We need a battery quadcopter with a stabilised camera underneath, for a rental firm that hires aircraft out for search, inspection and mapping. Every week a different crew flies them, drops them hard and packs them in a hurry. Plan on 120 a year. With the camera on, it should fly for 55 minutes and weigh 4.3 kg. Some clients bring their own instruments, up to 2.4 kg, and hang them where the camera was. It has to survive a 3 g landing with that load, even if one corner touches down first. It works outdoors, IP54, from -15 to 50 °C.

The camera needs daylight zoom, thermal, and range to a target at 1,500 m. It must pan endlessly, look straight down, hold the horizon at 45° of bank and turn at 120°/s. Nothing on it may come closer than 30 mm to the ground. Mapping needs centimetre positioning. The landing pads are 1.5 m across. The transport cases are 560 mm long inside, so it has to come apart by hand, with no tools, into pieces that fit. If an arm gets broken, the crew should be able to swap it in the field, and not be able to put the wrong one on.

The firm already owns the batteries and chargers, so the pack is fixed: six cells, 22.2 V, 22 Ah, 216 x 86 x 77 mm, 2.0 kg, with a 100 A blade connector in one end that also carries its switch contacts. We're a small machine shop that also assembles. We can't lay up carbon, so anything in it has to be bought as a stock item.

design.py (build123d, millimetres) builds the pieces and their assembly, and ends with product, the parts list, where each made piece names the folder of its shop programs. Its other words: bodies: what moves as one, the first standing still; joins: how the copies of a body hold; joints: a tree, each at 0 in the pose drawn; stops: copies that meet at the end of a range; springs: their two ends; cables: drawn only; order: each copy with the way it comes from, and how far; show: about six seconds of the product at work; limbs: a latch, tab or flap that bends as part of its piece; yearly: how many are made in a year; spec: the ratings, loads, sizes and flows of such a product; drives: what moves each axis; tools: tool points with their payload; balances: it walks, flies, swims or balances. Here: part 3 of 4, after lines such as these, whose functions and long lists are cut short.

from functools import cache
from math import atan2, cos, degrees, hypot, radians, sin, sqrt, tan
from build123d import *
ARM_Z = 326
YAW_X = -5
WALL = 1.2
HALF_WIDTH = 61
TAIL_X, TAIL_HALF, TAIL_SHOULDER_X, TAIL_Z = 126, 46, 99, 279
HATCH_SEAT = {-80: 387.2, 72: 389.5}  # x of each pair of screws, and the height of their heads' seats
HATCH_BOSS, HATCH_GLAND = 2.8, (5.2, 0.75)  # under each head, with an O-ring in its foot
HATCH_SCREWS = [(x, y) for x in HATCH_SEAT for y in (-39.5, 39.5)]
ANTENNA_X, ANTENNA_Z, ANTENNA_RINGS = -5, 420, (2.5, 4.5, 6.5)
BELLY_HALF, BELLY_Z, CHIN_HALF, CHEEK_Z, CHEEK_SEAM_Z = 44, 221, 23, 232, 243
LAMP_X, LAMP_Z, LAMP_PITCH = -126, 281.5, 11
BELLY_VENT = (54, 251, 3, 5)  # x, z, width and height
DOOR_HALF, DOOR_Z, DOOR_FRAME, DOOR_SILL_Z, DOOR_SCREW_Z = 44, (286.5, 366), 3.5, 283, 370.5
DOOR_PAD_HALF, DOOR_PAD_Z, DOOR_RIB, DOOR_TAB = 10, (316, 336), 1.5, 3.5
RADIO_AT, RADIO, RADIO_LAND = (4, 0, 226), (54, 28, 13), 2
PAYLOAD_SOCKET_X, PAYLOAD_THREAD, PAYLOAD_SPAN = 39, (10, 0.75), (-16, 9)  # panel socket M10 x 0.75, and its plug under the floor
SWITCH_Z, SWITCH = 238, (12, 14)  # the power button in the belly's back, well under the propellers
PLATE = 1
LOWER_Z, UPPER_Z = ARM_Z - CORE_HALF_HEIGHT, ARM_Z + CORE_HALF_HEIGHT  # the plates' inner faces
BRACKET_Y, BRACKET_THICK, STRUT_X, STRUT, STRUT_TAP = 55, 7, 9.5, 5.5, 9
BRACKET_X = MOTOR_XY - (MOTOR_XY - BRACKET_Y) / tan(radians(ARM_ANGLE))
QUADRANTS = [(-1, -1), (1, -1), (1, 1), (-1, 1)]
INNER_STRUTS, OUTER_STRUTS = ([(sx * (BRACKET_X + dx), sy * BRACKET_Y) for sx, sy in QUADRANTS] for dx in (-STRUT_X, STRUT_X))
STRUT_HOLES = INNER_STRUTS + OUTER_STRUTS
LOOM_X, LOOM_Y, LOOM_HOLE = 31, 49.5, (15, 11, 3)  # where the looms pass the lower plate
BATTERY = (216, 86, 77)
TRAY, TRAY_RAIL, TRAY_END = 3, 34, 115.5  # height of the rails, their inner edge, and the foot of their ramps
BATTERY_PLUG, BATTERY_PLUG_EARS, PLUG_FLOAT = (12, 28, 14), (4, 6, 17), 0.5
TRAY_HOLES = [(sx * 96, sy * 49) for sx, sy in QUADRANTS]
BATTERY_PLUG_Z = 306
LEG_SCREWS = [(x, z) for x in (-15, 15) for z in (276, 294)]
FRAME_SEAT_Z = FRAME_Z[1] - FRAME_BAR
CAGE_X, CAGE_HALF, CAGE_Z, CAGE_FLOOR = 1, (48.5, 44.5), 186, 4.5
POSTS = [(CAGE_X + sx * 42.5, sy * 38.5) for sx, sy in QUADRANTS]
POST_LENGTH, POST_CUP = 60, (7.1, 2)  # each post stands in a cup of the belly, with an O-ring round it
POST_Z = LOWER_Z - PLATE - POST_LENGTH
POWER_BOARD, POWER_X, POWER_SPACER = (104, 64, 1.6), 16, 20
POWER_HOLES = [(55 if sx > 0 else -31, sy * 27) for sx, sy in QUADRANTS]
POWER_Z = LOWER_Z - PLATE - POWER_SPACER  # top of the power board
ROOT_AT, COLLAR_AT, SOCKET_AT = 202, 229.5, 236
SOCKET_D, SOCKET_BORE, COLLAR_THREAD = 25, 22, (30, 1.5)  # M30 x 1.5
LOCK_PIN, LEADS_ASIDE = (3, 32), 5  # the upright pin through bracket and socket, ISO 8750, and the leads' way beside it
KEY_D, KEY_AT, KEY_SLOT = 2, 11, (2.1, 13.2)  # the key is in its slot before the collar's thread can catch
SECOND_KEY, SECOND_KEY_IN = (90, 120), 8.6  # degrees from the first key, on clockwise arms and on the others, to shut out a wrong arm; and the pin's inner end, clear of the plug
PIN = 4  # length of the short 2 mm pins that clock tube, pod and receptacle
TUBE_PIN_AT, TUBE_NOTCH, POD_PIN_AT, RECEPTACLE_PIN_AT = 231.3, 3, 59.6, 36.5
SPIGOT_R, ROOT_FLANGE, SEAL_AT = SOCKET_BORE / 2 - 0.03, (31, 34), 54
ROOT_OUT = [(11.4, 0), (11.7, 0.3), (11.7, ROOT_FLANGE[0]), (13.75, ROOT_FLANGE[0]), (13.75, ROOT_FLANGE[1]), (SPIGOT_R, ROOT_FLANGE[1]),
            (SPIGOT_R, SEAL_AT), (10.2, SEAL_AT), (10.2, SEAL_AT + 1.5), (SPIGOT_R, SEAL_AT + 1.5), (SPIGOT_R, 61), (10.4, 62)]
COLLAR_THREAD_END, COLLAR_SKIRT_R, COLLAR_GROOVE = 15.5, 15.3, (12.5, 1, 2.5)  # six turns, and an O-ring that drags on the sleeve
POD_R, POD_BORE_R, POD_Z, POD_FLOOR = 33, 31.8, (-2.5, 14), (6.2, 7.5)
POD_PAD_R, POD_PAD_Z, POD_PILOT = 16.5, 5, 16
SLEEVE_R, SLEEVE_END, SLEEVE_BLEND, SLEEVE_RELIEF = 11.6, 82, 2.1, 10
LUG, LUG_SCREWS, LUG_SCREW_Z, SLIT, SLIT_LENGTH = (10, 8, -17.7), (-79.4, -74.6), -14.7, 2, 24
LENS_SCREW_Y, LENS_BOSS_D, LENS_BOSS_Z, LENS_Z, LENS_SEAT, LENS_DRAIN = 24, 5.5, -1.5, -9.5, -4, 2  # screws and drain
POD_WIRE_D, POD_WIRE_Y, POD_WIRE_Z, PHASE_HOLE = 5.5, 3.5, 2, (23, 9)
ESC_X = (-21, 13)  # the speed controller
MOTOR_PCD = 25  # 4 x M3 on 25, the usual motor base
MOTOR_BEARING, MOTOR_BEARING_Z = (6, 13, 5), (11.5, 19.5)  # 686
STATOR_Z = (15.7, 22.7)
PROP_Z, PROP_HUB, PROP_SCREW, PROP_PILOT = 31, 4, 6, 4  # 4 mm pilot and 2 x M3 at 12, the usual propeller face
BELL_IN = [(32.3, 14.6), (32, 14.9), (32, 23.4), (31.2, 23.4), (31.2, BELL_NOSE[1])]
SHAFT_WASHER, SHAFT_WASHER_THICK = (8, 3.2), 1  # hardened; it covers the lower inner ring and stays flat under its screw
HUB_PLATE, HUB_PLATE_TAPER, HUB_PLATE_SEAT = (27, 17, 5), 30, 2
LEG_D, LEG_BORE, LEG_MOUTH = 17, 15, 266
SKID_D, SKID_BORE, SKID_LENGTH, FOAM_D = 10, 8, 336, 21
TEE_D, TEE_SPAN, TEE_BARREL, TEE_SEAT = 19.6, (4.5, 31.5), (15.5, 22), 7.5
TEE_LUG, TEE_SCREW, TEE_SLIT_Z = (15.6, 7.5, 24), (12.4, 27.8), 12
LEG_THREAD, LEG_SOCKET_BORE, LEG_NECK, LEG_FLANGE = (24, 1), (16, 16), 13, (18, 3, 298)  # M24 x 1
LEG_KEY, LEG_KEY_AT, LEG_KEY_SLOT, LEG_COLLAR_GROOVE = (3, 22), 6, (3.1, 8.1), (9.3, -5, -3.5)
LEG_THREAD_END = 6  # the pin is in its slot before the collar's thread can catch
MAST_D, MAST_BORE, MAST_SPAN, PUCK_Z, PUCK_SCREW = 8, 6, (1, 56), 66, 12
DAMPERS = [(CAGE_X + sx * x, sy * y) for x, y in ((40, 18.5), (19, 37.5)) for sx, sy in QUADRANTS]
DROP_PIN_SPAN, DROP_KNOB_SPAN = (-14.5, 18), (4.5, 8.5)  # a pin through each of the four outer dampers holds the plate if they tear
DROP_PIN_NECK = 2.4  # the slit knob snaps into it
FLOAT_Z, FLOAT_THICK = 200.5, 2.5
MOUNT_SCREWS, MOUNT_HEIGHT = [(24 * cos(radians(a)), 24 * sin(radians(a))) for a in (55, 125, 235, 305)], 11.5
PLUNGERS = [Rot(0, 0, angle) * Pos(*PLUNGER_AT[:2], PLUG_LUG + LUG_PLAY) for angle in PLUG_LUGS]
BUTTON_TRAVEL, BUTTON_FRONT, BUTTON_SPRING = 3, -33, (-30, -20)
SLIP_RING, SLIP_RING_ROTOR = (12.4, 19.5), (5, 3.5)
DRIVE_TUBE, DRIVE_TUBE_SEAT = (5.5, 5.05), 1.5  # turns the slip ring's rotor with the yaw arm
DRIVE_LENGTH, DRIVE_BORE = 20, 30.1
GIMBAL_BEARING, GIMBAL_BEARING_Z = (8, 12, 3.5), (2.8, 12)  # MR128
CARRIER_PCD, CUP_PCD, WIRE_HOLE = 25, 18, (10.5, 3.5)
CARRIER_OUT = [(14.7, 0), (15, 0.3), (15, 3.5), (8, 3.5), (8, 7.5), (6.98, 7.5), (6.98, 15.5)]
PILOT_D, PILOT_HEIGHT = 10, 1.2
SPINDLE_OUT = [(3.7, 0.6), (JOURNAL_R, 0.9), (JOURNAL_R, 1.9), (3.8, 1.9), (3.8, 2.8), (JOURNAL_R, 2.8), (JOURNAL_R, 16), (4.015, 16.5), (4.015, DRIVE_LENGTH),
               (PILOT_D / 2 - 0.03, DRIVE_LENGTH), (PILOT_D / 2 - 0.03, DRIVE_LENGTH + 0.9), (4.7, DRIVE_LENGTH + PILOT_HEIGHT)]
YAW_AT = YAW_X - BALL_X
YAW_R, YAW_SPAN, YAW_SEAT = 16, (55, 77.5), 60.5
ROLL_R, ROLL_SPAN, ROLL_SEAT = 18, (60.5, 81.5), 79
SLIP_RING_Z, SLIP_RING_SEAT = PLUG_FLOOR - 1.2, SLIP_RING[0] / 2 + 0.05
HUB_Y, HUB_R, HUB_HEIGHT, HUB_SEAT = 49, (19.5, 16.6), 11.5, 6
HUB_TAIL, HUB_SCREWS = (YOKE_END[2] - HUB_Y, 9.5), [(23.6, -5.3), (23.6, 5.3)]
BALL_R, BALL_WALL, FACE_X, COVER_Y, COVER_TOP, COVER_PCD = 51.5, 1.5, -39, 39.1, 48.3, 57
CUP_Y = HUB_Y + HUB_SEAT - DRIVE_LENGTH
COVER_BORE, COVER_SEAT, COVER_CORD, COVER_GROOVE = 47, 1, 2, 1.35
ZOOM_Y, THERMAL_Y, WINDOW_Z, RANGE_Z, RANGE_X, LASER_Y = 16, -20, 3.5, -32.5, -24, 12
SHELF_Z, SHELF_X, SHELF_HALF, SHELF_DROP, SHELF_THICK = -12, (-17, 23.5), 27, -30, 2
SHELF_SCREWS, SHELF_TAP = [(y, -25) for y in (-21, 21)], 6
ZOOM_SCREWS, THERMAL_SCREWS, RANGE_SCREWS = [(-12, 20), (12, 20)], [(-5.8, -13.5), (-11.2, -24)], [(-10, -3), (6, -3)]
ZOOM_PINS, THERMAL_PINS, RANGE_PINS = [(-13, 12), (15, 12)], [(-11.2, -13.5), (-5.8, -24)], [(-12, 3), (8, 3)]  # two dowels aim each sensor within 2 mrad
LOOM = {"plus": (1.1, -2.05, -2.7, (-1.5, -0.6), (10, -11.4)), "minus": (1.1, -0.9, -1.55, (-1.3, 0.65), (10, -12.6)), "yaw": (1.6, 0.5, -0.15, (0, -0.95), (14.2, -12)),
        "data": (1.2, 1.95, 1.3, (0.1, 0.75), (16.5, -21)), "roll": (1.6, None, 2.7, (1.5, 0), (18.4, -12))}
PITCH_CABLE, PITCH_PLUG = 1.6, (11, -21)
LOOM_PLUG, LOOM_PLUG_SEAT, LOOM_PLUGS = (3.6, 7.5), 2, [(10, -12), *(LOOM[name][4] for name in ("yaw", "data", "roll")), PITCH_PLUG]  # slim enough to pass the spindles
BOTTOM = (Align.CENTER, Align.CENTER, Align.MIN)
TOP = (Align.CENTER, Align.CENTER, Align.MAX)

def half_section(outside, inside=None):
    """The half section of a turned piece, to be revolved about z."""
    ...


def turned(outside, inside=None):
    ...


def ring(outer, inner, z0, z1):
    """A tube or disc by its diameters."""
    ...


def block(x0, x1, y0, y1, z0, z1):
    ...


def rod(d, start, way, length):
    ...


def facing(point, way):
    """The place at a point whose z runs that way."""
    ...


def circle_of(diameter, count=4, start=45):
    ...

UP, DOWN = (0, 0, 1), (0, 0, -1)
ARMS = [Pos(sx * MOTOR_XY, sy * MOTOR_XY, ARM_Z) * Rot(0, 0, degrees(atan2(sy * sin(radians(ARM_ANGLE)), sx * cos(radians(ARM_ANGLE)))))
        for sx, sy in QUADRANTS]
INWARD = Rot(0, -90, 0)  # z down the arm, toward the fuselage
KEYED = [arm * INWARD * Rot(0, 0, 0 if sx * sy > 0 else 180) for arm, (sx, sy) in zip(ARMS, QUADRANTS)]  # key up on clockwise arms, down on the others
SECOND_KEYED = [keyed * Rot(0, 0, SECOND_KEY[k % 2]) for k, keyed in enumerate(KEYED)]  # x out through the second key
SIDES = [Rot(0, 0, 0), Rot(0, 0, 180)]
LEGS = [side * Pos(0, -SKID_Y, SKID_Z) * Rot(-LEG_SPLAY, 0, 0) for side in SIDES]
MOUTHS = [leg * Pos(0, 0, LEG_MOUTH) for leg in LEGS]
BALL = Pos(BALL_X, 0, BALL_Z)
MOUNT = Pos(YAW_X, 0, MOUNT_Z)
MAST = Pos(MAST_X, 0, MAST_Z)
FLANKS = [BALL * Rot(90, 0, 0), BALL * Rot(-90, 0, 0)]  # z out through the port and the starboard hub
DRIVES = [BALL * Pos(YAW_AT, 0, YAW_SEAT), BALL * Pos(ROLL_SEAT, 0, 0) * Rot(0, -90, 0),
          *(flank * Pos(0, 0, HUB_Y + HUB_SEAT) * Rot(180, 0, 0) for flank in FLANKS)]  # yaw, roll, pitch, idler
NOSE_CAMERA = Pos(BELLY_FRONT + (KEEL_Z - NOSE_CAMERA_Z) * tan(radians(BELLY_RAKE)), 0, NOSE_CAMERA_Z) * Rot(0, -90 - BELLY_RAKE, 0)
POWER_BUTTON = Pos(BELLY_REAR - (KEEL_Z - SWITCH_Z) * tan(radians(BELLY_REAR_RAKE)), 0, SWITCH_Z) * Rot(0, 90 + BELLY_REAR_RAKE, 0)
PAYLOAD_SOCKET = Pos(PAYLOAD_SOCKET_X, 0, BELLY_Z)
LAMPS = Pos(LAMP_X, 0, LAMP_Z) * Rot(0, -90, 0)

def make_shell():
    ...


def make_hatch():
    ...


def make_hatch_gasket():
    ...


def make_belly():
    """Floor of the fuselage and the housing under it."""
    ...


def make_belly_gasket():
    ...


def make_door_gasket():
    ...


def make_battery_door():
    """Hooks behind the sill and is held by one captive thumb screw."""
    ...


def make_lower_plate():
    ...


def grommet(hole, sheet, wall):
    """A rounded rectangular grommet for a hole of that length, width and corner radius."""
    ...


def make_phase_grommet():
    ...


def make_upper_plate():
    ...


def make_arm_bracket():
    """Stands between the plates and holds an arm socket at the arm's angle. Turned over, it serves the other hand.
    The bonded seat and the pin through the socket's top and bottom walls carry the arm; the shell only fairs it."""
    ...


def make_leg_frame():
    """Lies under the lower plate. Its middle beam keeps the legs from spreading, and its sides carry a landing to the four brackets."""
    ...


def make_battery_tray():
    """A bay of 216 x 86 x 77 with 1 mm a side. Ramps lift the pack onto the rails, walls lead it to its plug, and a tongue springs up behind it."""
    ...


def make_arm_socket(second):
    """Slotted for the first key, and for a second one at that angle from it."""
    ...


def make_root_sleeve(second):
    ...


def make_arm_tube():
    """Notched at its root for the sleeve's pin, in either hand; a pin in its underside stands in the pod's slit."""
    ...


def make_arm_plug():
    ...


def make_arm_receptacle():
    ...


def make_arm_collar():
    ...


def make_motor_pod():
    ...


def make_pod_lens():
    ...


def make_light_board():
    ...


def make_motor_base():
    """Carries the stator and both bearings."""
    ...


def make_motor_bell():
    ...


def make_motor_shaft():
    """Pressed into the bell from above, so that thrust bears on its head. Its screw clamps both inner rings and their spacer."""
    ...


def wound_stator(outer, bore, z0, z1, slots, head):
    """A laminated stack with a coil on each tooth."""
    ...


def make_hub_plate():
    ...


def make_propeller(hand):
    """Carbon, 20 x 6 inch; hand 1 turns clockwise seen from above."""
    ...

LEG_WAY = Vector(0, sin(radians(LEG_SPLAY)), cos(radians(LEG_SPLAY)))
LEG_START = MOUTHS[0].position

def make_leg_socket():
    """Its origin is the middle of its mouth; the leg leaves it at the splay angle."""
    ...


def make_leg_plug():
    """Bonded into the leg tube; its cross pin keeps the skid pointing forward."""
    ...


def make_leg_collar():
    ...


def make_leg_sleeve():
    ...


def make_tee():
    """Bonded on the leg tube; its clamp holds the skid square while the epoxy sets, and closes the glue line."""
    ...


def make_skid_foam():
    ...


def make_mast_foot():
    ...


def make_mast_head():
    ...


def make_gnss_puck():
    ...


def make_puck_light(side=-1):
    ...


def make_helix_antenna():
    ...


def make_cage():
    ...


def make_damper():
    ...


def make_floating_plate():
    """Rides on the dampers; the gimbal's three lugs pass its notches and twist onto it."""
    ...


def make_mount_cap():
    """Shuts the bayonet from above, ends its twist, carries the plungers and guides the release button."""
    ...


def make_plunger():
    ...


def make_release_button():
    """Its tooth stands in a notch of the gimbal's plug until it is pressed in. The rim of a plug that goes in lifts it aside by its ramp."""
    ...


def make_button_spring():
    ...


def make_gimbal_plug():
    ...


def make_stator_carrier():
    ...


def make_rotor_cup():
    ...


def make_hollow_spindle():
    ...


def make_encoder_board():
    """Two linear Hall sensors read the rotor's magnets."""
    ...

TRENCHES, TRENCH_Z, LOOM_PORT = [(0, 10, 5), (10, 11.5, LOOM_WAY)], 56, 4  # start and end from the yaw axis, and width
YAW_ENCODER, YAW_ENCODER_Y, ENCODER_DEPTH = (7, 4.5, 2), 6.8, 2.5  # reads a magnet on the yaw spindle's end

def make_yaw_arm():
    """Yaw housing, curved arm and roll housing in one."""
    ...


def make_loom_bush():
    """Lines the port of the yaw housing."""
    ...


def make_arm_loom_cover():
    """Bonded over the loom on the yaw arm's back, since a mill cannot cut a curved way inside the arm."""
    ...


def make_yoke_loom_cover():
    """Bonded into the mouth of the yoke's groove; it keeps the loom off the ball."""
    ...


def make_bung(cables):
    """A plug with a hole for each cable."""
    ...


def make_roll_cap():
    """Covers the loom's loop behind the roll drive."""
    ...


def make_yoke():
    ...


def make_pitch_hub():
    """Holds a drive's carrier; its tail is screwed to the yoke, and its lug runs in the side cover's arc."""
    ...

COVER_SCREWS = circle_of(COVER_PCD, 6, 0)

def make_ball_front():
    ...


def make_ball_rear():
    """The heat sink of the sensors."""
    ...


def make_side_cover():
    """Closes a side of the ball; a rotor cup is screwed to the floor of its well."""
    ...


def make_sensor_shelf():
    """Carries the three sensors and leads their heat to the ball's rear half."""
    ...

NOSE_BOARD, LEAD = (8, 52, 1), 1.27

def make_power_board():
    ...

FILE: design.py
def make_nose_light_board():
    with BuildPart() as board:
        with BuildSketch():
            RectangleRounded(*NOSE_BOARD[:2], 1)
            with GridLocations(2 * LEAD, LAMP_PITCH, 2, 3):
                Circle(0.45, mode=Mode.SUBTRACT)
        extrude(amount=NOSE_BOARD[2])
    return board.part


def sensor(body, barrel, screws, pins, z, way):
    """A camera or rangefinder: a body, a lens barrel, two tapped holes, and a hole and a slot for the dowels."""
    first, second = (Vector(at) for at in pins)
    with BuildPart() as unit:
        add([body, barrel])
        for x, y in screws:
            add(rod(2, (x, y, z), way, 4.5), mode=Mode.SUBTRACT)
        with BuildSketch(Plane.XY.offset(z)):
            with Locations(first):
                Circle(KEY_D / 2 + 0.01)
            SlotCenterPoint(second, second + (second - first).normalized() * 0.3, KEY_D + 0.02)
        extrude(amount=2.5, dir=way, mode=Mode.SUBTRACT)
    return unit.part


def make_gimbal_controller():
    with BuildPart() as controller:
        add(block(*CONTROLLER))
        for x, y in LOOM_PLUGS:
            add(rod(LOOM_PLUG[0], (x, y, CONTROLLER[5]), DOWN, LOOM_PLUG_SEAT), mode=Mode.SUBTRACT)
    return controller.part


def make_rangefinder():
    with BuildPart() as optics:
        with BuildSketch(Plane.YZ.offset(RANGE_X + 2.5)):
            with Locations((0, RANGE_Z)):
                SlotOverall(30, 16)
        extrude(amount=33)
    return sensor(block(-15, 11, -9, 9, RANGE_Z, SHELF_Z - SHELF_THICK), optics.part, RANGE_SCREWS, RANGE_PINS, SHELF_Z - SHELF_THICK, DOWN)


def make_battery():
    length, width, height = BATTERY
    with BuildPart() as battery:
        Box(length, width, height, align=BOTTOM)
        fillet(battery.edges().filter_by(Axis.X), 3)
        chamfer(battery.faces().sort_by(Axis.X)[0].edges(), 2)
        add(block(-length / 2, -length / 2 + 8, -11, 11, BATTERY_PLUG_Z - LOWER_Z - TRAY - 4, BATTERY_PLUG_Z - LOWER_Z - TRAY + 4), mode=Mode.SUBTRACT)
        add(block(length / 2, length / 2 + 8, -15, 15, 60, 68) - block(length / 2, length / 2 + 7, -14, 14, 0, height))  # pull strap
    return battery.part


def make_battery_plug():
    (length, width, height), (front, back, ear) = BATTERY_PLUG, BATTERY_PLUG_EARS
    with BuildPart() as plug:
        add([block(-length, 0, -width / 2, width / 2, -height / 2, height / 2), block(-back, -front, -ear, ear, -height / 2, height / 2), block(0, 8, -10.9, 10.9, -3.9, 3.9)])
        chamfer(plug.faces().sort_by(Axis.X)[-1].edges(), 1.5)
    return plug.part


def make_radio():
    with BuildPart() as radio:
        Box(*RADIO, align=BOTTOM)
        with GridLocations(0, 4.2, 1, 6):
            Box(RADIO[0] - 2 * RADIO_LAND - 1, 1.2, RADIO_AT[2] - BELLY_Z, align=TOP)
    return radio.part


def screw(d, length, head_d, head_height, dome=False):
    """A screw that bears on z = 0, with its socket."""
    top = [(head_d / 2, 0.2 * head_height), (0.44 * head_d, 0.55 * head_height), (0.25 * head_d, head_height)] if dome else \
          [(head_d / 2, 0.9 * head_height), (0.46 * head_d, head_height)]
    with BuildPart() as piece:
        revolve(half_section([(0.38 * d, -length), (d / 2, 0.12 * d - length), (d / 2, 0), (head_d / 2, 0), *top]), Axis.Z)
        with BuildSketch(Plane.XY.offset(head_height)):
            RegularPolygon(0.38 * d, 6)
        extrude(amount=-0.55 * head_height, mode=Mode.SUBTRACT)
    return piece.part


def cap_screw(d, length):
    return screw(d, length, {2: 3.8, 2.5: 4.5, 3: 5.5}[d], d)


def button_screw(length):
    return screw(3, length, 5.7, 1.65, dome=True)


def tapping_screw(d, length, head_d, head_height):
    return turned([(0.1 * d, -length), (d / 2, 0.8 * d - length), (d / 2, 0), (head_d / 2, 0), (head_d / 2, 0.58 * head_height), (head_d / 3, head_height)])


def dowel(d, length):
    return turned([(0.4 * d, 0), (d / 2, 0.1 * d), (d / 2, length - 0.1 * d), (0.4 * d, length)])


def spring_pin(d, length):
    return dowel(d, length) - ring(2 * d / 3, 0, 0, length)


def bearing_rings(bore, outside, width, split_at):
    return ring(split_at, bore, 0, width), ring(outside, split_at + 0.1, 0, width)


# ================================================================ places of the small pieces
def on(places, *inner):
    """Each inner place within each outer one."""
    return [place * spot for place in places for spot in inner]


FLIP = Rot(180, 0, 0)
MOTORS = DRIVES[:3]
DECK_Z = UPPER_Z + PLATE
CONTACT_Z = 6.5  # where the payload's contacts meet
ARM_PADS, BATTERY_PADS = {"signal": (6.2, 27), "plus": (16.5, 27), "minus": (21.5, 27)}, (-29, 6)  # on the power board
BOARD_PLUGS = {"controller": (31, 0), "second supply": (31, 26), "lights": (-30, 16.6), "radio": (0, 17), "gimbal": (57.5, 12), "camera": (-2, -17)}
POD_LIGHT_PLUG, NOSE_LIGHT_PLUG = (8, 15.3), 18
CONTROLLER = (7, 21, -27, -7, SHELF_Z, 14)

if __name__ == "__main__":
    m2x5, m2x6, m2x8, m25x8, m3x6, pin = cap_screw(2, 5), cap_screw(2, 6), cap_screw(2, 8), cap_screw(2.5, 8), button_screw(6), dowel(KEY_D, PIN)
    motor_inner, motor_outer = bearing_rings(*MOTOR_BEARING, 8.2)
    gimbal_inner, gimbal_outer = bearing_rings(*GIMBAL_BEARING, 9.6)
    sunk_screw = turned([(1.15, -6), (1.5, -5.7), (1.5, -1.86), (3.36, 0)])
    thumb_screw = turned([(1.2, -7.5), (1.5, -7.2), (1.5, -DOOR_TAB), (1.1, -DOOR_TAB), (1.1, 0), (4.5, 0), (4.5, 3)])
    drop_pin = turned([(4, DROP_PIN_SPAN[0]), (4, DROP_PIN_SPAN[0] + 0.9), (1.5, DROP_PIN_SPAN[0] + 0.9), (1.5, DROP_KNOB_SPAN[0]), (DROP_PIN_NECK / 2, DROP_KNOB_SPAN[0]),
                       (DROP_PIN_NECK / 2, DROP_KNOB_SPAN[1]), (1.5, DROP_KNOB_SPAN[1]), (1.5, DROP_PIN_SPAN[1] - 1), (1, DROP_PIN_SPAN[1])])
    lamp = turned([(2.9, 0), (2.9, 1), (2.5, 1), (2.5, 6.1), (2.1, 7.5), (1.2, 8.3), (0.2, 8.6)]) + [rod(0.5, (x, 0, 0), DOWN, 2) for x in (-LEAD, LEAD)]
    zoom = sensor(block(-18, 24, ZOOM_Y - 12, ZOOM_Y + 12, SHELF_Z, 18), rod(28, (-34, ZOOM_Y, WINDOW_Z), (1, 0, 0), 16), ZOOM_SCREWS, ZOOM_PINS, SHELF_Z, UP)
    thermal = sensor(block(-14, -3, THERMAL_Y - 10, THERMAL_Y + 10, SHELF_Z, 14), rod(25, (-34, THERMAL_Y, WINDOW_Z), (1, 0, 0), 20), THERMAL_SCREWS, THERMAL_PINS, SHELF_Z, UP)
    pieces = dict(
        bracket=make_arm_bracket(), collar=make_arm_collar(),
        pod=make_motor_pod(), lens=make_pod_lens(), light=make_light_board(), base=make_motor_base(), bell=make_motor_bell(), shaft=make_motor_shaft(),
        hub_plate=make_hub_plate(), leg_socket=make_leg_socket(), leg_plug=make_leg_plug(), leg_collar=make_leg_collar(), leg_sleeve=make_leg_sleeve(),
        tee=make_tee(), foam=make_skid_foam(), damper=make_damper(), carrier=make_stator_carrier(), cup=make_rotor_cup(), spindle=make_hollow_spindle(),
        encoder=make_encoder_board(), hub=make_pitch_hub(), cover=make_side_cover())
    copies = lambda piece, places: [place * (pieces[piece] if isinstance(piece, str) else piece) for place in places]
    assembly = Compound(children=[
        Location() * make_shell(),  # Shell-1
        Location() * make_hatch(),  # Hatch-1
        Location() * make_hatch_gasket(),  # Hatch gasket-1
        *copies(ring(3, 2, -4, 0), [Pos(x, y, HATCH_SEAT[x] - HATCH_BOSS) for x, y in HATCH_SCREWS]),  # Hatch insert
        *copies(Torus(2, 0.5), [Pos(x, y, HATCH_SEAT[x] - HATCH_BOSS + 0.5) for x, y in HATCH_SCREWS]),  # Hatch screw seal
        *copies(m2x6, [Pos(x, y, HATCH_SEAT[x]) for x, y in HATCH_SCREWS]),  # Hatch screw
        Location() * make_belly(),  # Belly-1
        Location() * make_belly_gasket(),  # Belly gasket-1
        *copies(Box(9, 0.3, 11), [Pos(BELLY_VENT[0], side * (BELLY_HALF - WALL - 0.15), BELLY_VENT[1]) for side in (-1, 1)]),  # Vent membrane
        PAYLOAD_SOCKET * turned([(5, -8), (5, WALL), (6.5, WALL), (6.5, WALL + 2), (4.5, WALL + 2), (4.5, PAYLOAD_SPAN[1])]),  # Payload socket-1
        PAYLOAD_SOCKET * extrude(RegularPolygon(6, 6, major_radius=False) - Circle(5), -2),  # Payload socket nut-1
        PAYLOAD_SOCKET * (turned([(4, PAYLOAD_SPAN[0]), (6.2, -11), (6.2, -2.5)]) - ring(PAYLOAD_THREAD[0], 0, -8, 0)),  # Payload plug-1
        POWER_BUTTON * turned([(SWITCH[0] / 2, -SWITCH[1]), (SWITCH[0] / 2, 0), (7, 0), (7, 0.8), (6.3, 1.5)]),  # Power button-1
        Location() * make_battery_door(),  # Battery door-1
        Location() * block(BATTERY[0] / 2 - 1, BATTERY[0] / 2 + 3, -DOOR_PAD_HALF, DOOR_PAD_HALF, *DOOR_PAD_Z),  # Battery pad-1
        Location() * make_door_gasket(),  # Door gasket-1
        facing((TAIL_X, 0, DOOR_SCREW_Z), (1, 0, 0)) * ring(4, 3, -4, 0),  # Door insert-1
        facing((TAIL_X + DOOR_TAB, 0, DOOR_SCREW_Z), (1, 0, 0)) * thumb_screw,  # Door thumb screw-1
        facing((TAIL_X, 0, DOOR_SCREW_Z), (1, 0, 0)) * ring(4.6, 2.2, 0.2, 1.2),  # Door screw retainer-1
        Pos(0, 0, LOWER_Z - PLATE) * make_lower_plate(),  # Lower plate-1
        *copies(grommet(LOOM_HOLE, PLATE, 0.8), [Pos(sx * LOOM_X, sy * LOOM_Y, LOWER_Z - PLATE) for sx, sy in QUADRANTS]),  # Loom grommet
        Pos(0, 0, UPPER_Z) * make_upper_plate(),  # Upper plate-1
        *copies(Box(90, 6, 3, align=TOP), [Pos(0, y, UPPER_Z) for y in (-18, 18)]),  # Battery strip
        *copies("bracket", [Pos(sx * BRACKET_X, sy * BRACKET_Y, ARM_Z) * Rot(0 if sy > 0 else 180, 0 if sx > 0 else 180, 0) for sx, sy in QUADRANTS]),  # Arm bracket
        *copies(m3x6, [facing((x, y, LOWER_Z - PLATE), DOWN) for x, y in OUTER_STRUTS] + [Pos(x, y, DECK_Z) for x, y in STRUT_HOLES]),  # Plate screw
        Location() * make_leg_frame(),  # Leg frame-1
        *copies(button_screw(12), [facing((x, y, FRAME_SEAT_Z), DOWN) for x, y in INNER_STRUTS]),  # Frame screw
        *copies(ring(5.5, 3, 0, POST_LENGTH), [Pos(x, y, POST_Z) for x, y in POSTS]),  # Standoff
        *copies(Torus(3.25, 0.5), [Pos(x, y, POST_Z + 0.5) for x, y in POSTS]),  # Standoff seal
        *copies(ring(5, 3, 0, POWER_SPACER), [Pos(x, y, POWER_Z) for x, y in POWER_HOLES]),  # Board spacer
        *copies(m3x6, [Pos(x, y, LOWER_Z) for x, y in POSTS + POWER_HOLES]),  # Standoff screw
        Pos(0, 0, POWER_Z - POWER_BOARD[2]) * make_power_board(),  # Power board-1
        *copies(m3x6, [facing((x, y, POWER_Z - POWER_BOARD[2]), DOWN) for x, y in POWER_HOLES]),  # Board screw
        Pos(0, 0, LOWER_Z) * make_battery_tray(),  # Battery tray-1
        *copies(tapping_screw(2.9, 9.5, 5.5, 2.4), [facing((x, y, LOWER_Z - PLATE), DOWN) for x, y in TRAY_HOLES]),  # Tray screw
        Pos(-BATTERY[0] / 2, 0, BATTERY_PLUG_Z) * make_battery_plug(),  # Battery plug-1
        Pos(0, 0, LOWER_Z + TRAY) * make_battery(),  # Battery-1
        Pos(0, 0, DECK_Z) * (block(-42, 42, -22, 22, 0, 3) - block(-33, 33, -14, 14, 0, 3)),  # Damping pad-1
        Pos(0, 0, DECK_Z + 3) * block(-42, 42, -22, 22, 0, 13),  # Flight controller-1
        Pos(62, 0, DECK_Z) * block(-14, 14, -19, 19, 0, 10),  # RTK receiver-1
        Pos(-62, 0, DECK_Z) * block(-12, 12, -16, 16, 0, 8),  # ADSB receiver-1
        Pos(RADIO_AT) * make_radio(),  # Video link radio-1
        *copies(block(-25, 25, WALL - BELLY_HALF, WALL - BELLY_HALF + 0.8, 0, 10), on(SIDES, Pos(0, 0, CHEEK_SEAM_Z))),  # Link antenna
        NOSE_CAMERA * (ring(14, 0, -5, 0.4) + block(-8, 8, -9, 9, -17, -5)),  # Nose camera-1
        LAMPS * Pos(0, 0, -NOSE_BOARD[2]) * make_nose_light_board(),  # Nose light board-1
        *copies(lamp, on([LAMPS], *(Pos(0, k * LAMP_PITCH, 0) for k in (-1, 0, 1)))),  # Nose LED
        Pos(ANTENNA_X, 0, ANTENNA_Z) * turned([(2, -9), (2, -5), (4.5, -5), (4.5, -2.5), (3.175, -2.5), (3.175, 6)]),  # Antenna jack-1
        Pos(ANTENNA_X, 0, ANTENNA_Z) * extrude(RegularPolygon(4, 6, major_radius=False) - Circle(3.175), 1.7),  # Jack nut-1
        Pos(ANTENNA_X, 0, ANTENNA_Z) * make_helix_antenna(),  # Helix antenna-1
        MAST * make_mast_foot(),  # Mast foot-1
        MAST * ring(MAST_D, MAST_BORE, *MAST_SPAN),  # Mast tube-1
        MAST * make_mast_head(),  # Mast head-1
        MAST * Pos(0, 0, PUCK_Z) * make_gnss_puck(),  # GNSS puck-1
        *copies(make_puck_light(), on([MAST * Pos(0, 0, PUCK_Z)], *SIDES)),  # Puck light
        *copies(m2x8, on([MAST], *(facing((0, y, PUCK_Z - 4), DOWN) for y in (-PUCK_SCREW, PUCK_SCREW)))),  # Puck screw
        # Arms
        *copies(make_arm_socket(SECOND_KEY[0]), on(KEYED[0::2], Pos(0, 0, SOCKET_AT))),  # Arm socket CW
        *copies(make_arm_socket(SECOND_KEY[1]), on(KEYED[1::2], Pos(0, 0, SOCKET_AT))),  # Arm socket CCW
        *copies(spring_pin(*LOCK_PIN), [Pos(sx * BRACKET_X, sy * BRACKET_Y, ARM_Z - LOCK_PIN[1] / 2) for sx, sy in QUADRANTS]),  # Socket pin
        *copies(make_arm_receptacle(), on(KEYED, Pos(0, 0, SOCKET_AT))),  # Arm receptacle
        *copies(pin, on(KEYED, facing((SOCKET_D / 2 - 0.1, 0, SOCKET_AT + RECEPTACLE_PIN_AT), (-1, 0, 0)))),  # Receptacle pin
        *copies(make_arm_plug(), on(KEYED, Pos(0, 0, SOCKET_AT))),  # Arm plug
        *copies(make_root_sleeve(SECOND_KEY[0]), on(KEYED[0::2], Pos(0, 0, ROOT_AT))),  # Root sleeve CW
        *copies(make_root_sleeve(SECOND_KEY[1]), on(KEYED[1::2], Pos(0, 0, ROOT_AT))),  # Root sleeve CCW
        *copies(dowel(KEY_D, 6), on(KEYED, facing((7.3, 0, SOCKET_AT + KEY_AT), (1, 0, 0)))),  # Key pin
        *copies(pin, on(SECOND_KEYED, facing((SECOND_KEY_IN, 0, SOCKET_AT + KEY_AT), (1, 0, 0)))),  # Second key pin
        *copies(Torus(10.7, 0.5), on(KEYED, Pos(0, 0, ROOT_AT + SEAL_AT + 0.75))),  # Arm seal
        *copies("collar", on(KEYED, Pos(0, 0, COLLAR_AT))),  # Arm collar
        *copies(Torus(12.15, 0.5), on(KEYED, Pos(0, 0, COLLAR_AT + sum(COLLAR_GROOVE[1:]) / 2))),  # Arm collar ring
        *copies(make_arm_tube(), on(ARMS, INWARD)),  # Arm tube
        *copies(pin, on(KEYED, facing((ROOT_OUT[1][0] - 0.05, 0, TUBE_PIN_AT), (-1, 0, 0)))),  # Tube pin
        *copies(pin, on(ARMS, Pos(-POD_PIN_AT, 0, -SLEEVE_R))),  # Pod pin
        *copies("pod", ARMS),  # Motor pod
        *copies(m2x8, on(ARMS, *(facing((x, LUG[1] / 2, LUG_SCREW_Z), (0, 1, 0)) for x in LUG_SCREWS))),  # Clamp screw
        *copies(make_phase_grommet(), on(ARMS, Pos(PHASE_HOLE[0], 0, POD_FLOOR[0]))),  # Phase grommet
        *copies(block(-POD_PAD_R, ESC_X[1], -9, 9, POD_PAD_Z - 0.5, POD_PAD_Z), ARMS),  # Thermal pad
        *copies(block(*ESC_X, -9, 9, POD_PAD_Z - 5.5, POD_PAD_Z - 0.5), ARMS),  # Speed controller
        *copies("light", on(ARMS, Pos(0, 0, LENS_BOSS_Z) * FLIP)),  # Light board
        *copies("lens", ARMS),  # Pod lens
        *copies(m2x6, on(ARMS, *(facing((0, y, LENS_SEAT), DOWN) for y in (-LENS_SCREW_Y, LENS_SCREW_Y)))),  # Lens screw
        # Rotor drives
        *copies("base", ARMS),  # Motor base
        *copies(sunk_screw, on(ARMS, *(facing((x, y, POD_PAD_Z), DOWN) for x, y in circle_of(MOTOR_PCD)))),  # Motor screw
        *copies(wound_stator(58.4, 17, *STATOR_Z, 24, 2.5), ARMS),  # Motor stator
        *copies(motor_outer, on(ARMS, *(Pos(0, 0, z) for z in MOTOR_BEARING_Z))),  # Motor bearing outer
        *copies(motor_inner, on(ARMS, *(Pos(0, 0, z) for z in MOTOR_BEARING_Z))),  # Motor bearing inner
        *copies(ring(8, 6.1, MOTOR_BEARING_Z[0] + MOTOR_BEARING[2], MOTOR_BEARING_Z[1]), ARMS),  # Bearing spacer
        *copies("bell", ARMS),  # Motor bell
        *copies(ring(63.95, 59.2, 15, BELL_IN[2][1]), ARMS),  # Motor magnet ring
        *copies("shaft", ARMS),  # Motor shaft
        *copies(ring(*SHAFT_WASHER, 0, SHAFT_WASHER_THICK), on(ARMS, Pos(0, 0, MOTOR_BEARING_Z[0] - SHAFT_WASHER_THICK))),  # Shaft washer
        *copies(m3x6, on(ARMS, facing((0, 0, MOTOR_BEARING_Z[0] - SHAFT_WASHER_THICK), DOWN))),  # Shaft screw
        *copies(make_propeller(1), on(ARMS[0::2], Pos(0, 0, PROP_Z))),  # Propeller CW
        *copies(make_propeller(-1), on(ARMS[1::2], Pos(0, 0, PROP_Z))),  # Propeller CCW
        *copies("hub_plate", on(ARMS, Pos(0, 0, PROP_Z + PROP_HUB))),  # Hub plate
        *copies(cap_screw(3, 10), on(ARMS, *(Pos(0, y, PROP_Z + PROP_HUB + HUB_PLATE_SEAT) for y in (-PROP_SCREW, PROP_SCREW)))),  # Propeller screw
        # Landing gear
        *copies("leg_socket", on(SIDES, Pos(LEG_START))),  # Leg socket
        *copies(m25x8, on(SIDES, *(facing((x, -HALF_WIDTH - LEG_FLANGE[1], z), (0, -1, 0)) for x, z in LEG_SCREWS))),  # Leg socket screw
        *copies("leg_plug", MOUTHS),  # Leg plug
        *copies(dowel(*LEG_KEY), on(MOUTHS, facing((-LEG_KEY[1] / 2, 0, LEG_KEY_AT), (1, 0, 0)))),  # Leg pin
        *copies("leg_collar", MOUTHS),  # Leg collar
        *copies(Torus(9, 0.5), on(MOUTHS, Pos(0, 0, sum(LEG_COLLAR_GROOVE[1:]) / 2))),  # Leg collar ring
        *copies("leg_sleeve", MOUTHS),  # Leg sleeve
        *copies(ring(LEG_D, LEG_BORE, TEE_SEAT, LEG_MOUTH - 2), LEGS),  # Leg tube
        *copies("tee", LEGS),  # Tee
        *copies(m25x8, on(LEGS, facing((TEE_SCREW[0], -TEE_LUG[1] / 2, TEE_SCREW[1]), (0, -1, 0)))),  # Tee screw
        *copies(ring(SKID_D, SKID_BORE, -SKID_LENGTH / 2, SKID_LENGTH / 2), on(LEGS, Rot(0, 90, 0))),  # Skid tube
        *copies("foam", on(LEGS, *(facing((s * SKID_LENGTH / 2, 0, 0), (-s, 0, 0)) for s in (-1, 1)))),  # Skid foam
        # Payload mount
        Pos(CAGE_X, 0, CAGE_Z) * make_cage(),  # Cage-1
        *copies(cap_screw(3, 12), [facing((x, y, BELLY_Z - 4), DOWN) for x, y in POSTS]),  # Cage screw
        *copies("damper", [Pos(x, y, FLOAT_Z) for x, y in DAMPERS]),  # Damper ball
        *copies(drop_pin, [Pos(x, y, FLOAT_Z) for x, y in DAMPERS[:4]]),  # Drop pin
        *copies(ring(7, DROP_PIN_NECK, *DROP_KNOB_SPAN) - block(0, 4, -0.3, 0.3, *DROP_KNOB_SPAN), [Pos(x, y, FLOAT_Z) for x, y in DAMPERS[:4]]),  # Drop pin knob
        Pos(YAW_X, 0, FLOAT_Z) * make_floating_plate(),  # Floating plate-1
        MOUNT * make_mount_cap(),  # Mount cap-1
        *copies(make_plunger(), on([MOUNT], *PLUNGERS)),  # Ball plunger
        *copies(m2x6, on([MOUNT], *(Pos(x, y, 3.5) for x, y in MOUNT_SCREWS))),  # Mount screw
        MOUNT * make_release_button(),  # Release button-1
        MOUNT * facing((BUTTON_SPRING[0], 0, 7.5), (1, 0, 0)) * make_button_spring(),  # Button spring-1
        MOUNT * ring(13, 0, CONTACT_Z, MOUNT_HEIGHT),  # Payload contact block-1
        MOUNT * ring(13, 0, SLIP_RING_Z + SLIP_RING[1], CONTACT_Z),  # Payload contact pad-1
        MOUNT * ring(SLIP_RING[0], 0, SLIP_RING_Z, SLIP_RING_Z + SLIP_RING[1]),  # Slip ring-1
        MOUNT * ring(SLIP_RING_ROTOR[0], 0, SLIP_RING_Z - SLIP_RING_ROTOR[1], SLIP_RING_Z),  # Slip ring rotor-1
        DRIVES[0] * ring(*DRIVE_TUBE, -DRIVE_TUBE_SEAT, DRIVE_LENGTH + 1),  # Drive tube-1
        MOUNT * make_gimbal_plug(),  # Gimbal plug-1
        # Gimbal drives: yaw, roll, pitch, and the idler of the starboard hub
        *copies("carrier", DRIVES),  # Stator carrier

        *copies("cup", DRIVES),  # Rotor cup
        *copies("spindle", DRIVES),  # Hollow spindle
        *copies(gimbal_outer, on(DRIVES, *(Pos(0, 0, z) for z in GIMBAL_BEARING_Z))),  # Gimbal bearing outer
        *copies(gimbal_inner, on(DRIVES, *(Pos(0, 0, z) for z in GIMBAL_BEARING_Z))),  # Gimbal bearing inner
        *copies(ring(9.5, 8.1, 15.5, 16.5), DRIVES),  # Spindle shim
        *copies(ring(9.5, 7.6, 2, 2.8) - block(0, 6, -1.2, 1.2, 0, 4), DRIVES),  # Spindle circlip
        *copies(wound_stator(23.4, 14, 7.5, 14.5, 12, 1.3) - ring(16.2, 0, 0, 7.5), MOTORS),  # Gimbal stator
        *copies(ring(27.55, 24, 7, 16.5), MOTORS),  # Gimbal magnet ring
        *copies("encoder", on(MOTORS, Pos(0, 0, CARRIER_OUT[2][1]))),  # Encoder board
        *copies(ring(5.95, 5.5, 0, 17), DRIVES[1:]),  # Spindle liner
        *copies(ring(WIRE_HOLE[1] - 0.05, 2.5, 0, 3.5), [*on(MOTORS, Pos(WIRE_HOLE[0], 0, 0)), DRIVES[1] * Pos(WIRE_HOLE[0], 0, -3.5)]),  # Wire bush
        *copies(m2x6, on([DRIVES[0], *DRIVES[2:]], *(facing((x, y, -3), DOWN) for x, y in circle_of(CARRIER_PCD)))),  # Carrier screw
        *copies(m2x8, on(DRIVES[1:2], *(facing((x, y, -5), DOWN) for x, y in circle_of(CARRIER_PCD)))),  # Roll cap screw
        *copies(m2x6, on(DRIVES[:2], *(Pos(x, y, DRIVE_LENGTH + 3) for x, y in circle_of(CUP_PCD)))),  # Cup screw
        *copies(m2x5, on(DRIVES[2:], *(Pos(x, y, DRIVE_LENGTH + 2) for x, y in circle_of(CUP_PCD)))),  # Well screw
        # Gimbal links and sensors
        BALL * make_yaw_arm(),  # Yaw arm-1
        BALL * Pos(YAW_AT + YAW_R, 0, TRENCH_Z + LOOM_PORT / 2) * make_loom_bush(),  # Loom bush-1
        BALL * make_arm_loom_cover(),  # Arm loom cover-1
        DRIVES[0] * Pos(0, YAW_ENCODER_Y, -ENCODER_DEPTH) * Box(*YAW_ENCODER, align=BOTTOM),  # Yaw encoder-1
        DRIVES[0] * ring(11, 8.05, SPINDLE_OUT[0][1], SPINDLE_OUT[2][1]),  # Encoder magnet-1
        BALL * Pos(ROLL_SPAN[1], 0, 0) * Rot(0, 90, 0) * make_roll_cap(),  # Roll cap-1
        BALL * make_yoke(),  # Yoke-1
        BALL * make_yoke_loom_cover(),  # Yoke loom cover-1
        *copies("hub", on(FLANKS, Pos(0, 0, HUB_Y))),  # Pitch hub
        *copies(m2x6, on(FLANKS, *(Pos(x, y, HUB_Y + HUB_TAIL[1] - 2.2) for x, y in HUB_SCREWS))),  # Hub screw
        BALL * make_ball_front(),  # Ball front-1
        BALL * make_ball_rear(),  # Ball rear-1
        *copies("cover", FLANKS),  # Side cover
        *copies(Torus(COVER_BORE / 2 + COVER_CORD / 2, COVER_CORD / 2), on(FLANKS, Pos(0, 0, COVER_Y + COVER_GROOVE - COVER_CORD / 2))),  # Cover seal
        *copies(ring(3, 2, -4, 0), on(FLANKS, *(Pos(x, y, COVER_Y) for x, y in COVER_SCREWS[2:5]))),  # Cover insert
        *copies(cap_screw(2, 4), on(FLANKS, *(Pos(x, y, COVER_Y + COVER_SEAT) for x, y in COVER_SCREWS))),  # Cover screw
        BALL * make_sensor_shelf(),  # Sensor shelf-1
        *copies(cap_screw(2.5, 6), on([BALL], *(facing((SHELF_X[1] - SHELF_THICK, y, z), (-1, 0, 0)) for y, z in SHELF_SCREWS))),  # Shelf screw
        BALL * zoom,  # Zoom camera-1
        BALL * thermal,  # Thermal camera-1
        BALL * make_rangefinder(),  # Rangefinder-1
        *copies(m2x5, on([BALL], *(facing((x, y, SHELF_Z - SHELF_THICK), DOWN) for x, y in ZOOM_SCREWS + THERMAL_SCREWS), *(Pos(x, y, SHELF_Z) for x, y in RANGE_SCREWS))),  # Sensor screw
        *copies(pin, on([BALL], *(Pos(x, y, SHELF_Z - SHELF_THICK) for x, y in ZOOM_PINS + THERMAL_PINS), *(Pos(x, y, SHELF_Z - PIN) for x, y in RANGE_PINS))),  # Sensor pin
        BALL * make_gimbal_controller(),  # Gimbal controller-1
        *copies(ring(LOOM_PLUG[0], 0, 0, LOOM_PLUG[1]), on([BALL], *(Pos(x, y, CONTROLLER[5] - LOOM_PLUG_SEAT) for x, y in LOOM_PLUGS))),  # Loom plug
        FLANKS[0] * Pos(0, 0, CUP_Y - PILOT_HEIGHT) * make_bung([(PITCH_CABLE, (0, 0))]),  # Port bung-1
        FLANKS[1] * Pos(0, 0, CUP_Y - PILOT_HEIGHT) * make_bung([(d, at) for d, _, _, at, _ in LOOM.values()]),  # Starboard bung-1
        BALL * block(-8, 8, 11, 26, SHELF_Z - SHELF_THICK - 4, SHELF_Z - SHELF_THICK),  # Desiccant-1
        BALL * facing((FACE_X + 0.2, ZOOM_Y, WINDOW_Z), (1, 0, 0)) * ring(30, 0, 0, 2),  # Zoom window-1
        BALL * facing((FACE_X + 2.5, THERMAL_Y, WINDOW_Z), (1, 0, 0)) * ring(27, 0, 0, 1),  # Thermal window-1
        BALL * facing((RANGE_X - 1, 0, RANGE_Z), (1, 0, 0)) * ring(15.6, 0, 0, 1),  # Range window-1
        *copies(ring(7, 0, 0, 1), on([BALL], *(facing((RANGE_X - 1, y, RANGE_Z), (1, 0, 0)) for y in (-LASER_Y, LASER_Y)))),  # Laser window
    ])


# ================================================================ product
BLACK, GRAPHITE, ANODISED, CARBON = "#28282a paint", "#343436 paint", "#343436 anodised aluminium", "#3c3c3e plastic"
SCREW_BLACK = "black zinc flake"


def made(name, material, finish, **more):
    return {name: {"folder": name.lower().replace(" ", "_"), "material": material, "finish": finish, **more}}


def bought(name, what, **more):
    return {name: {"bought": what, **more}}


def thread(male, d, pitch, start, end):
    return {"male": male, "d": d, "pitch": pitch, "from": list(start), "to": list(end)}


def tapped(screws, z, depth):
    return [thread(False, 2, 0.4, (x, y, z), (x, y, z + depth)) for x, y in screws]


def all_of(name, count):
    return [f"{name}-{k}" for k in range(1, count + 1)]


def share(name, k, each=1):
    """The copies that belong to the k-th arm, leg or drive."""
    return [f"{name}-{each * (k - 1) + i}" for i in range(1, each + 1)]


def way(place, direction):
    return [round(v, 5) for v in (place * Pos(direction)).position - place.position]


def spot(place, point):
    return [round(v, 3) for v in (place * Pos(point)).position]


def put(names, direction=None, travel=30, **more):
    names = [names] if isinstance(names, str) else names
    return {"put": names, **({"from": list(direction), "travel": travel} if direction else {}), **more}


ALU, STRONG_ALU = "aluminium 6061-T6", "aluminium 7075-T6"
PIECES = {}
for entry in [
    *(made(name, "PA12", BLACK) for name in ("Shell", "Hatch", "Belly", "Battery door", "Cage", "Mount cap", "Mast head")),
    *(made(name, "PA12", GRAPHITE) for name in ("Ball front", "Side cover", "Roll cap", "Release button", "Arm loom cover", "Yoke loom cover")),
    made("Battery tray", "PA12", "#28282a plastic"),
    made("Pod lens", "PC", "#8c8c8c plastic"),
    *(made(name, ALU, ANODISED) for name in ("Floating plate", "Arm bracket", "Motor pod", "Motor base", "Motor bell", "Hub plate", "Leg plug", "Tee", "Mast foot",
                                             "Gimbal plug", "Stator carrier", "Rotor cup", "Yaw arm", "Yoke", "Pitch hub", "Ball rear")),
    *(made(name, STRONG_ALU, ANODISED) for name in ("Lower plate", "Upper plate", "Leg frame", "Root sleeve CW", "Root sleeve CCW")),
    *(made(name, STRONG_ALU, ANODISED, threads=[thread(True, *COLLAR_THREAD, (0, 0, 0), (0, 0, 10))]) for name in ("Arm socket CW", "Arm socket CCW")),
    made("Arm collar", ALU, ANODISED, threads=[thread(False, *COLLAR_THREAD, (0, 0, COLLAR_THREAD_END), (0, 0, 6.5))]),
    made("Leg socket", ALU, ANODISED, threads=[thread(True, *LEG_THREAD, (0, 0, 0), LEG_WAY * 10)]),
    made("Leg collar", ALU, ANODISED, threads=[thread(False, *LEG_THREAD, (0, 0, LEG_THREAD_END), (0, 0, 0))]),
    made("Leg sleeve", ALU, "#6a6a6c anodised aluminium"),
    made("Sensor shelf", "aluminium 5052-H32", "aluminium"),
    *(made(name, "stainless steel 303", "stainless steel") for name in ("Motor shaft", "Hollow spindle")),
    made("Skid foam", "foam", "#303030 plastic"),
    made("Button spring", "stainless steel 304", "stainless steel"),
    *(made(name, "FR4", "green plastic") for name in ("Power board", "Light board", "Nose light board", "Encoder board")),
    *(bought(name, "ISO4762 M2x5", finish=SCREW_BLACK) for name in ("Well screw", "Sensor screw")),
    *(bought(name, "ISO4762 M2x6", finish=SCREW_BLACK) for name in ("Hatch screw", "Mount screw", "Carrier screw", "Cup screw", "Hub screw", "Lens screw")),
    *(bought(name, "ISO4762 M2x8", finish=SCREW_BLACK) for name in ("Puck screw", "Clamp screw", "Roll cap screw")),
    *(bought(name, "ISO7380 M3x6") for name in ("Plate screw", "Standoff screw", "Board screw", "Shaft screw")),
    bought("Cover screw", "ISO4762 M2x4", finish=SCREW_BLACK),
    bought("Shelf screw", "ISO4762 M2.5x6"),
    bought("Frame screw", "ISO7380 M3x12"),
    bought("Tray screw", "TAPPING 2.9x9.5"),
    bought("Motor screw", "ISO10642 M3x6"),
    bought("Propeller screw", "ISO4762 M3x10", finish=SCREW_BLACK),
    bought("Cage screw", "ISO4762 M3x12"),
    bought("Leg socket screw", "ISO4762 M2.5x8", finish=SCREW_BLACK),
    bought("Tee screw", "ISO4762 M2.5x8", finish=SCREW_BLACK),
    bought("Shaft washer", "hardened stainless washer 3.2 x 8 x 1, 45 HRC", material="stainless steel", grams=0.33),
    bought("Key pin", "ISO2338 2x6"),
    *(bought(name, "ISO2338 2x4") for name in ("Second key pin", "Receptacle pin", "Tube pin", "Pod pin", "Sensor pin")),
    bought("Leg pin", "ISO2338 3x22"),
    bought("Socket pin", "coiled spring pin ISO 8750 3 x 32, stainless", material="stainless steel", grams=1.1),
    *(bought(name, "INSERT M2x4") for name in ("Hatch insert", "Cover insert")),
    bought("Door insert", "INSERT M3x4"),
    bought("Arm seal", "ORING 20x1"),
    bought("Hatch screw seal", "ORING 3x1"),
    bought("Standoff seal", "ORING 5.5x1"),
    bought("Arm collar ring", "ORING 23x1"),
    bought("Leg collar ring", "ORING 17x1"),
    bought("Bearing spacer", "ground spacer ring 6 x 8 x 3", material="stainless steel", grams=0.5),
    bought("Motor bearing outer", "BEARING 686"),
    bought("Motor bearing inner", "BEARING 686"),
    bought("Gimbal bearing outer", "ball bearing MR128ZZ 8 x 12 x 3.5", material="stainless steel", grams=0.8),
    bought("Gimbal bearing inner", "ball bearing MR128ZZ 8 x 12 x 3.5", material="stainless steel", grams=0.4),
    bought("Spindle shim", "shim ring 8 x 9.5 x 1", material="stainless steel", grams=0.15),
    bought("Spindle circlip", "flat-wire snap ring for an 8 mm shaft, 0.8 thick", material="stainless steel", grams=0.15, flexible=True),
    bought("Door thumb screw", "captive knurled thumb screw M3 x 7.5 with a locking patch", material="stainless steel", finish=SCREW_BLACK, grams=1.8,
           threads=[thread(True, 3, 0.5, (0, 0, -DOOR_TAB), (0, 0, -7.5))]),
    bought("Door screw retainer", "retainer for an M3 captive screw", material="rubber", finish="black rubber", grams=0.02),
    bought("Standoff", "aluminium standoff M3 x 60, female both ends", material="aluminium", finish="red paint", grams=3,
           threads=[thread(False, 3, 0.5, (0, 0, 0), (0, 0, 10)), thread(False, 3, 0.5, (0, 0, POST_LENGTH), (0, 0, POST_LENGTH - 10))]),
    bought("Board spacer", "aluminium standoff M3 x 20, female both ends", material="aluminium", finish="red paint", grams=0.8,
           threads=[thread(False, 3, 0.5, (0, 0, 0), (0, 0, 8)), thread(False, 3, 0.5, (0, 0, POWER_SPACER), (0, 0, POWER_SPACER - 8))]),
    bought("Arm tube", "carbon fibre tube 21 x 19, 3K twill over lengthwise plies, 115 GPa, cut and notched", material="carbon fibre", finish=CARBON, grams=18),
    *(bought(f"Propeller {hand}", f"carbon fibre propeller 20 x 6 inch {hand}, balanced, for a 4 mm pilot and 2 x M3 at 12", material="carbon fibre", finish=CARBON, grams=35) for hand in ("CW", "CCW")),
    bought("Leg tube", "carbon fibre tube 17 x 15, 3K twill", material="carbon fibre", finish=CARBON, grams=20),
    bought("Skid tube", "carbon fibre tube 10 x 8", material="carbon fibre", finish=CARBON, grams=14.5),
    bought("Mast tube", "carbon fibre tube 8 x 6, 3K twill", material="carbon fibre", finish=CARBON, grams=1.9),
    *(bought(name, "soft EPDM foam sealing tape 3 x 2, self-adhesive", material="foam", finish="black rubber", grams=grams)
      for name, grams in (("Hatch gasket", 0.5), ("Belly gasket", 0.5), ("Door gasket", 0.3))),
    bought("Cover seal", "EPDM sponge cord, 2 thick, joined to a ring", material="foam", finish="black rubber", grams=0.2),
    bought("Vent membrane", "waterproof ePTFE vent patch, self-adhesive", material="plastic", finish="black plastic", grams=0.05),
    bought("Battery strip", "foam strip 90 x 6 x 3 with a slip film, self-adhesive", material="foam", finish="black rubber", grams=0.2),
    bought("Battery pad", "foam pad 20 x 20 x 4, self-adhesive", material="foam", finish="black rubber", grams=0.2),
    bought("Damping pad", "damping foam frame for flight controllers, self-adhesive", material="foam", finish="#707070 plastic", grams=1),
    bought("Thermal pad", "thermal pad 30 x 18 x 0.5, self-adhesive", material="silicone", finish="#7fa5c8 plastic", grams=0.8),
    bought("Loom grommet", "oval rubber grommet 15 x 11 for 1 mm sheet", material="rubber", finish="black rubber", grams=0.3),
    bought("Payload socket", "sealed round panel socket M10 x 0.75, 2 x 5 A and 6 signal contacts", material="plastic", finish="black plastic", grams=2,
           threads=[thread(True, *PAYLOAD_THREAD, (0, 0, 1), (0, 0, -8))]),
    bought("Payload socket nut", "panel nut M10 x 0.75", material="plastic", finish="black plastic", grams=0.2, threads=[thread(False, *PAYLOAD_THREAD, (0, 0, 0), (0, 0, -2))]),
    bought("Payload plug", "sealed round plug with a locking ring M10 x 0.75, 2 x 5 A and 6 signal contacts", material="plastic", finish="black plastic", grams=2,
           threads=[thread(False, *PAYLOAD_THREAD, (0, 0, -2.5), (0, 0, -8))]),
    bought("Power button", "sealed piezo button 12 mm, IP68, 24 V 0.2 A", material="aluminium", finish=ANODISED, grams=3),
    bought("Phase grommet", "EPDM sealing grommet for a 9 mm hole and three 3 mm leads", material="rubber", finish="black rubber", grams=0.2),
    bought("Spindle liner", "nylon cable sleeve 6 x 5.5", material="plastic", finish="white plastic", grams=0.08),
    bought("Drive tube", "nylon cable sleeve 5.5 x 5", material="plastic", finish="white plastic", grams=0.1),
    bought("Wire bush", "nylon cable bush 3.5 x 2.5", material="plastic", finish="white plastic", grams=0.02),
    bought("Loom bush", "oval nylon cable bush 7 x 4", material="plastic", finish="white plastic", grams=0.02),
    bought("Damper ball", "silicone gimbal damper ball 13 mm", material="silicone", finish="black rubber", grams=1.1),
    bought("Drop pin", "nylon anti-drop pin 3 x 32 for damper balls", material="plastic", finish="black plastic", grams=0.3),
    bought("Drop pin knob", "slit nylon snap-on knob for a 3 mm anti-drop pin", material="plastic", finish="black plastic", grams=0.15),
    bought("Ball plunger", "ball plunger 4 x 6 with a plain body and a 3 mm ball, 10 N", material="stainless steel", grams=0.4),
    bought("Battery", "semi-solid lithium battery 6S 22.2 V 22 Ah 488 Wh 15C, with protection, thermistor, switch, charge lights and pull strap", material="plastic", finish="#404448 plastic", grams=2000),
    bought("Battery plug", "blade battery connector 100 A, keyed, anti-spark, with two contacts for the pack's switch", material="plastic", finish="#d8b020 plastic", grams=12),
    bought("Arm plug", "round keyed connector plug, 2 x 30 A and 6 signal contacts, its leads ending in bullet plugs", material="plastic", finish="#d8b020 plastic", grams=4),
    bought("Arm receptacle", "round keyed connector socket, 2 x 30 A and 6 signal contacts, its leads ending in an XT30 and a JST GH plug", material="plastic", finish="#d8b020 plastic", grams=4),
    bought("Speed controller", "sensorless ESC 6S 40 A with an RGB light output, coated", material="plastic", finish="#203050 plastic", grams=9),
    bought("Motor stator", "frameless brushless outrunner motor 5807, 24N28P, 300 rpm/V, 22.2 V 500 W", material="steel", finish="copper", grams=66),
    bought("Motor magnet ring", "frameless brushless outrunner motor 5807, 24N28P, 300 rpm/V, 22.2 V 500 W", material="steel", finish="steel", grams=27),
    bought("Gimbal stator", "frameless brushless gimbal motor 2307, 12N14P, 12 V 3 W", material="steel", finish="copper", grams=12),
    bought("Gimbal magnet ring", "frameless brushless gimbal motor 2307, 12N14P, 12 V 3 W", material="steel", finish="steel", grams=9),
    bought("Flight controller", "flight controller with redundant IMUs, barometer and two supply inputs, 5 V 2.5 W", material="plastic", finish="#d06818 plastic", grams=35),
    bought("RTK receiver", "RTK GNSS receiver module 5 V 0.6 W", material="plastic", finish="#404040 plastic", grams=12),
    bought("ADSB receiver", "ADS-B receiver module 1090 MHz 5 V 0.2 W", material="plastic", finish="#404040 plastic", grams=6),
    bought("Video link radio", "video and control link radio 2.4 GHz with a finned heat sink, 12 V 4 W", material="aluminium", finish="#343436 anodised aluminium", grams=36),
    bought("Link antenna", "flexible antenna 2.4 GHz, self-adhesive", material="plastic", finish="black plastic", grams=1),
    bought("Nose camera", "FPV camera module 12 V 1 W", material="plastic", finish="#4a5060 plastic", grams=7),
    bought("Nose LED", "green lamp, light-emitting diode 5 mm, 20 mA", material="plastic", finish="#9be020 plastic", grams=0.3),
    bought("Antenna jack", "SMA bulkhead jack", material="brass", finish="brass", grams=2.5, threads=[thread(True, 6.35, 0.706, (0, 0, -2.5), (0, 0, 6))]),
    bought("Jack nut", "SMA bulkhead nut 1/4-36", material="brass", finish="brass", grams=0.3, threads=[thread(False, 6.35, 0.706, (0, 0, 0), (0, 0, 1.7))]),
    bought("Helix antenna", "helical GNSS antenna with SMA plug and O-ring", material="plastic", finish="#2c2c2e plastic", grams=19,
           threads=[thread(False, 6.35, 0.706, (0, 0, 2.2), (0, 0, 7))]),
    bought("GNSS puck", "GNSS puck with compass and status light, 5 V 0.5 W", material="plastic", finish="#2c2c2e plastic", grams=42,
           threads=tapped([(0, -PUCK_SCREW), (0, PUCK_SCREW)], 0, 5)),
    bought("Puck light", "GNSS puck with compass and status light, 5 V 0.5 W", material="plastic", finish="#7ad020 plastic", grams=0.4),
    bought("Payload contact block", "spring contact connector, 12 ways, 2 A", material="plastic", finish="black plastic", grams=1.5),
    bought("Payload contact pad", "target connector for spring contacts, 12 ways, 2 A", material="plastic", finish="black plastic", grams=2),
    *(bought(name, "capsule slip ring 12.4 x 19.5, 12 ways, 2 A", material="plastic", finish="black plastic", grams=grams) for name, grams in (("Slip ring", 4.8), ("Slip ring rotor", 0.2))),
    bought("Zoom camera", "10x zoom camera module 12 V 2.5 W", material="aluminium", finish="black plastic", grams=62, threads=tapped(ZOOM_SCREWS, SHELF_Z, 4.5)),
    bought("Thermal camera", "thermal camera core 640 x 480 with 19 mm lens, 5 V 1 W", material="aluminium", finish="black plastic", grams=36, threads=tapped(THERMAL_SCREWS, SHELF_Z, 4.5)),
    bought("Rangefinder", "laser rangefinder module 1500 m, 5 V 1 W", material="aluminium", finish="black plastic", grams=24, threads=tapped(RANGE_SCREWS, SHELF_Z - SHELF_THICK, -4.5)),
    bought("Gimbal controller", "three-axis gimbal controller with gyro and video encoder, 12 V 2 W", material="plastic", finish="#203050 plastic", grams=14),
    bought("Yaw encoder", "absolute off-axis magnetic encoder module, 12 bits, coated, 3.3 V 0.04 W", material="plastic", finish="#203050 plastic", grams=0.2),
    bought("Encoder magnet", "ring magnet 11 x 8 x 1.3, magnetised across its diameter", material="steel", finish="steel", grams=0.4),
    bought("Loom plug", "round latching micro plug 3.6 x 7.5, up to 9 ways", material="plastic", finish="black plastic", grams=0.15),
    *(bought(name, f"slit silicone cable bung for a 6 mm bore and {cables}", material="silicone", finish="black rubber", grams=0.12)
      for name, cables in (("Port bung", "one cable"), ("Starboard bung", "five cables"))),
    bought("Desiccant", "desiccant pad 16 x 15 x 4, self-adhesive", material="plastic", finish="white plastic", grams=0.8),
    bought("Zoom window", "coated glass window 30 x 2", material="glass", finish="#566078 plastic", grams=3.5),
    bought("Thermal window", "germanium window 27 x 1", material="glass", finish="#566078 plastic", grams=3),
    bought("Range window", "coated glass window 15.6 x 1", material="glass", finish="#566078 plastic", grams=0.5),
    bought("Laser window", "coated glass window 7 x 1", material="glass", finish="#566078 plastic", grams=0.1),
]:
    PIECES.update(entry)

FOUR, TWO = range(1, 5), range(1, 3)
ROTOR_NAMES = ["front port", "rear port", "rear starboard", "front starboard"]
PROPELLERS = ["Propeller CW-1", "Propeller CCW-1", "Propeller CW-2", "Propeller CCW-2"]
SOCKETS, SLEEVES = ([f"{name} {hand}-{n}" for n in TWO for hand in ("CW", "CCW")] for name in ("Arm socket", "Root sleeve"))


def stator_side(k):
    """The half of a gimbal drive that goes with its carrier."""
    return [f"Stator carrier-{k}", *share("Gimbal bearing outer", k, 2), *([f"Gimbal stator-{k}", f"Encoder board-{k}", f"Wire bush-{k}"] if k < 4 else [])]


def rotor_side(k):
    return [f"Rotor cup-{k}", f"Hollow spindle-{k}", f"Spindle shim-{k}", f"Spindle circlip-{k}", f"Spindle liner-{k - 1}", *share("Gimbal bearing inner", k, 2),
            *([f"Gimbal magnet ring-{k}"] if k < 4 else [])]
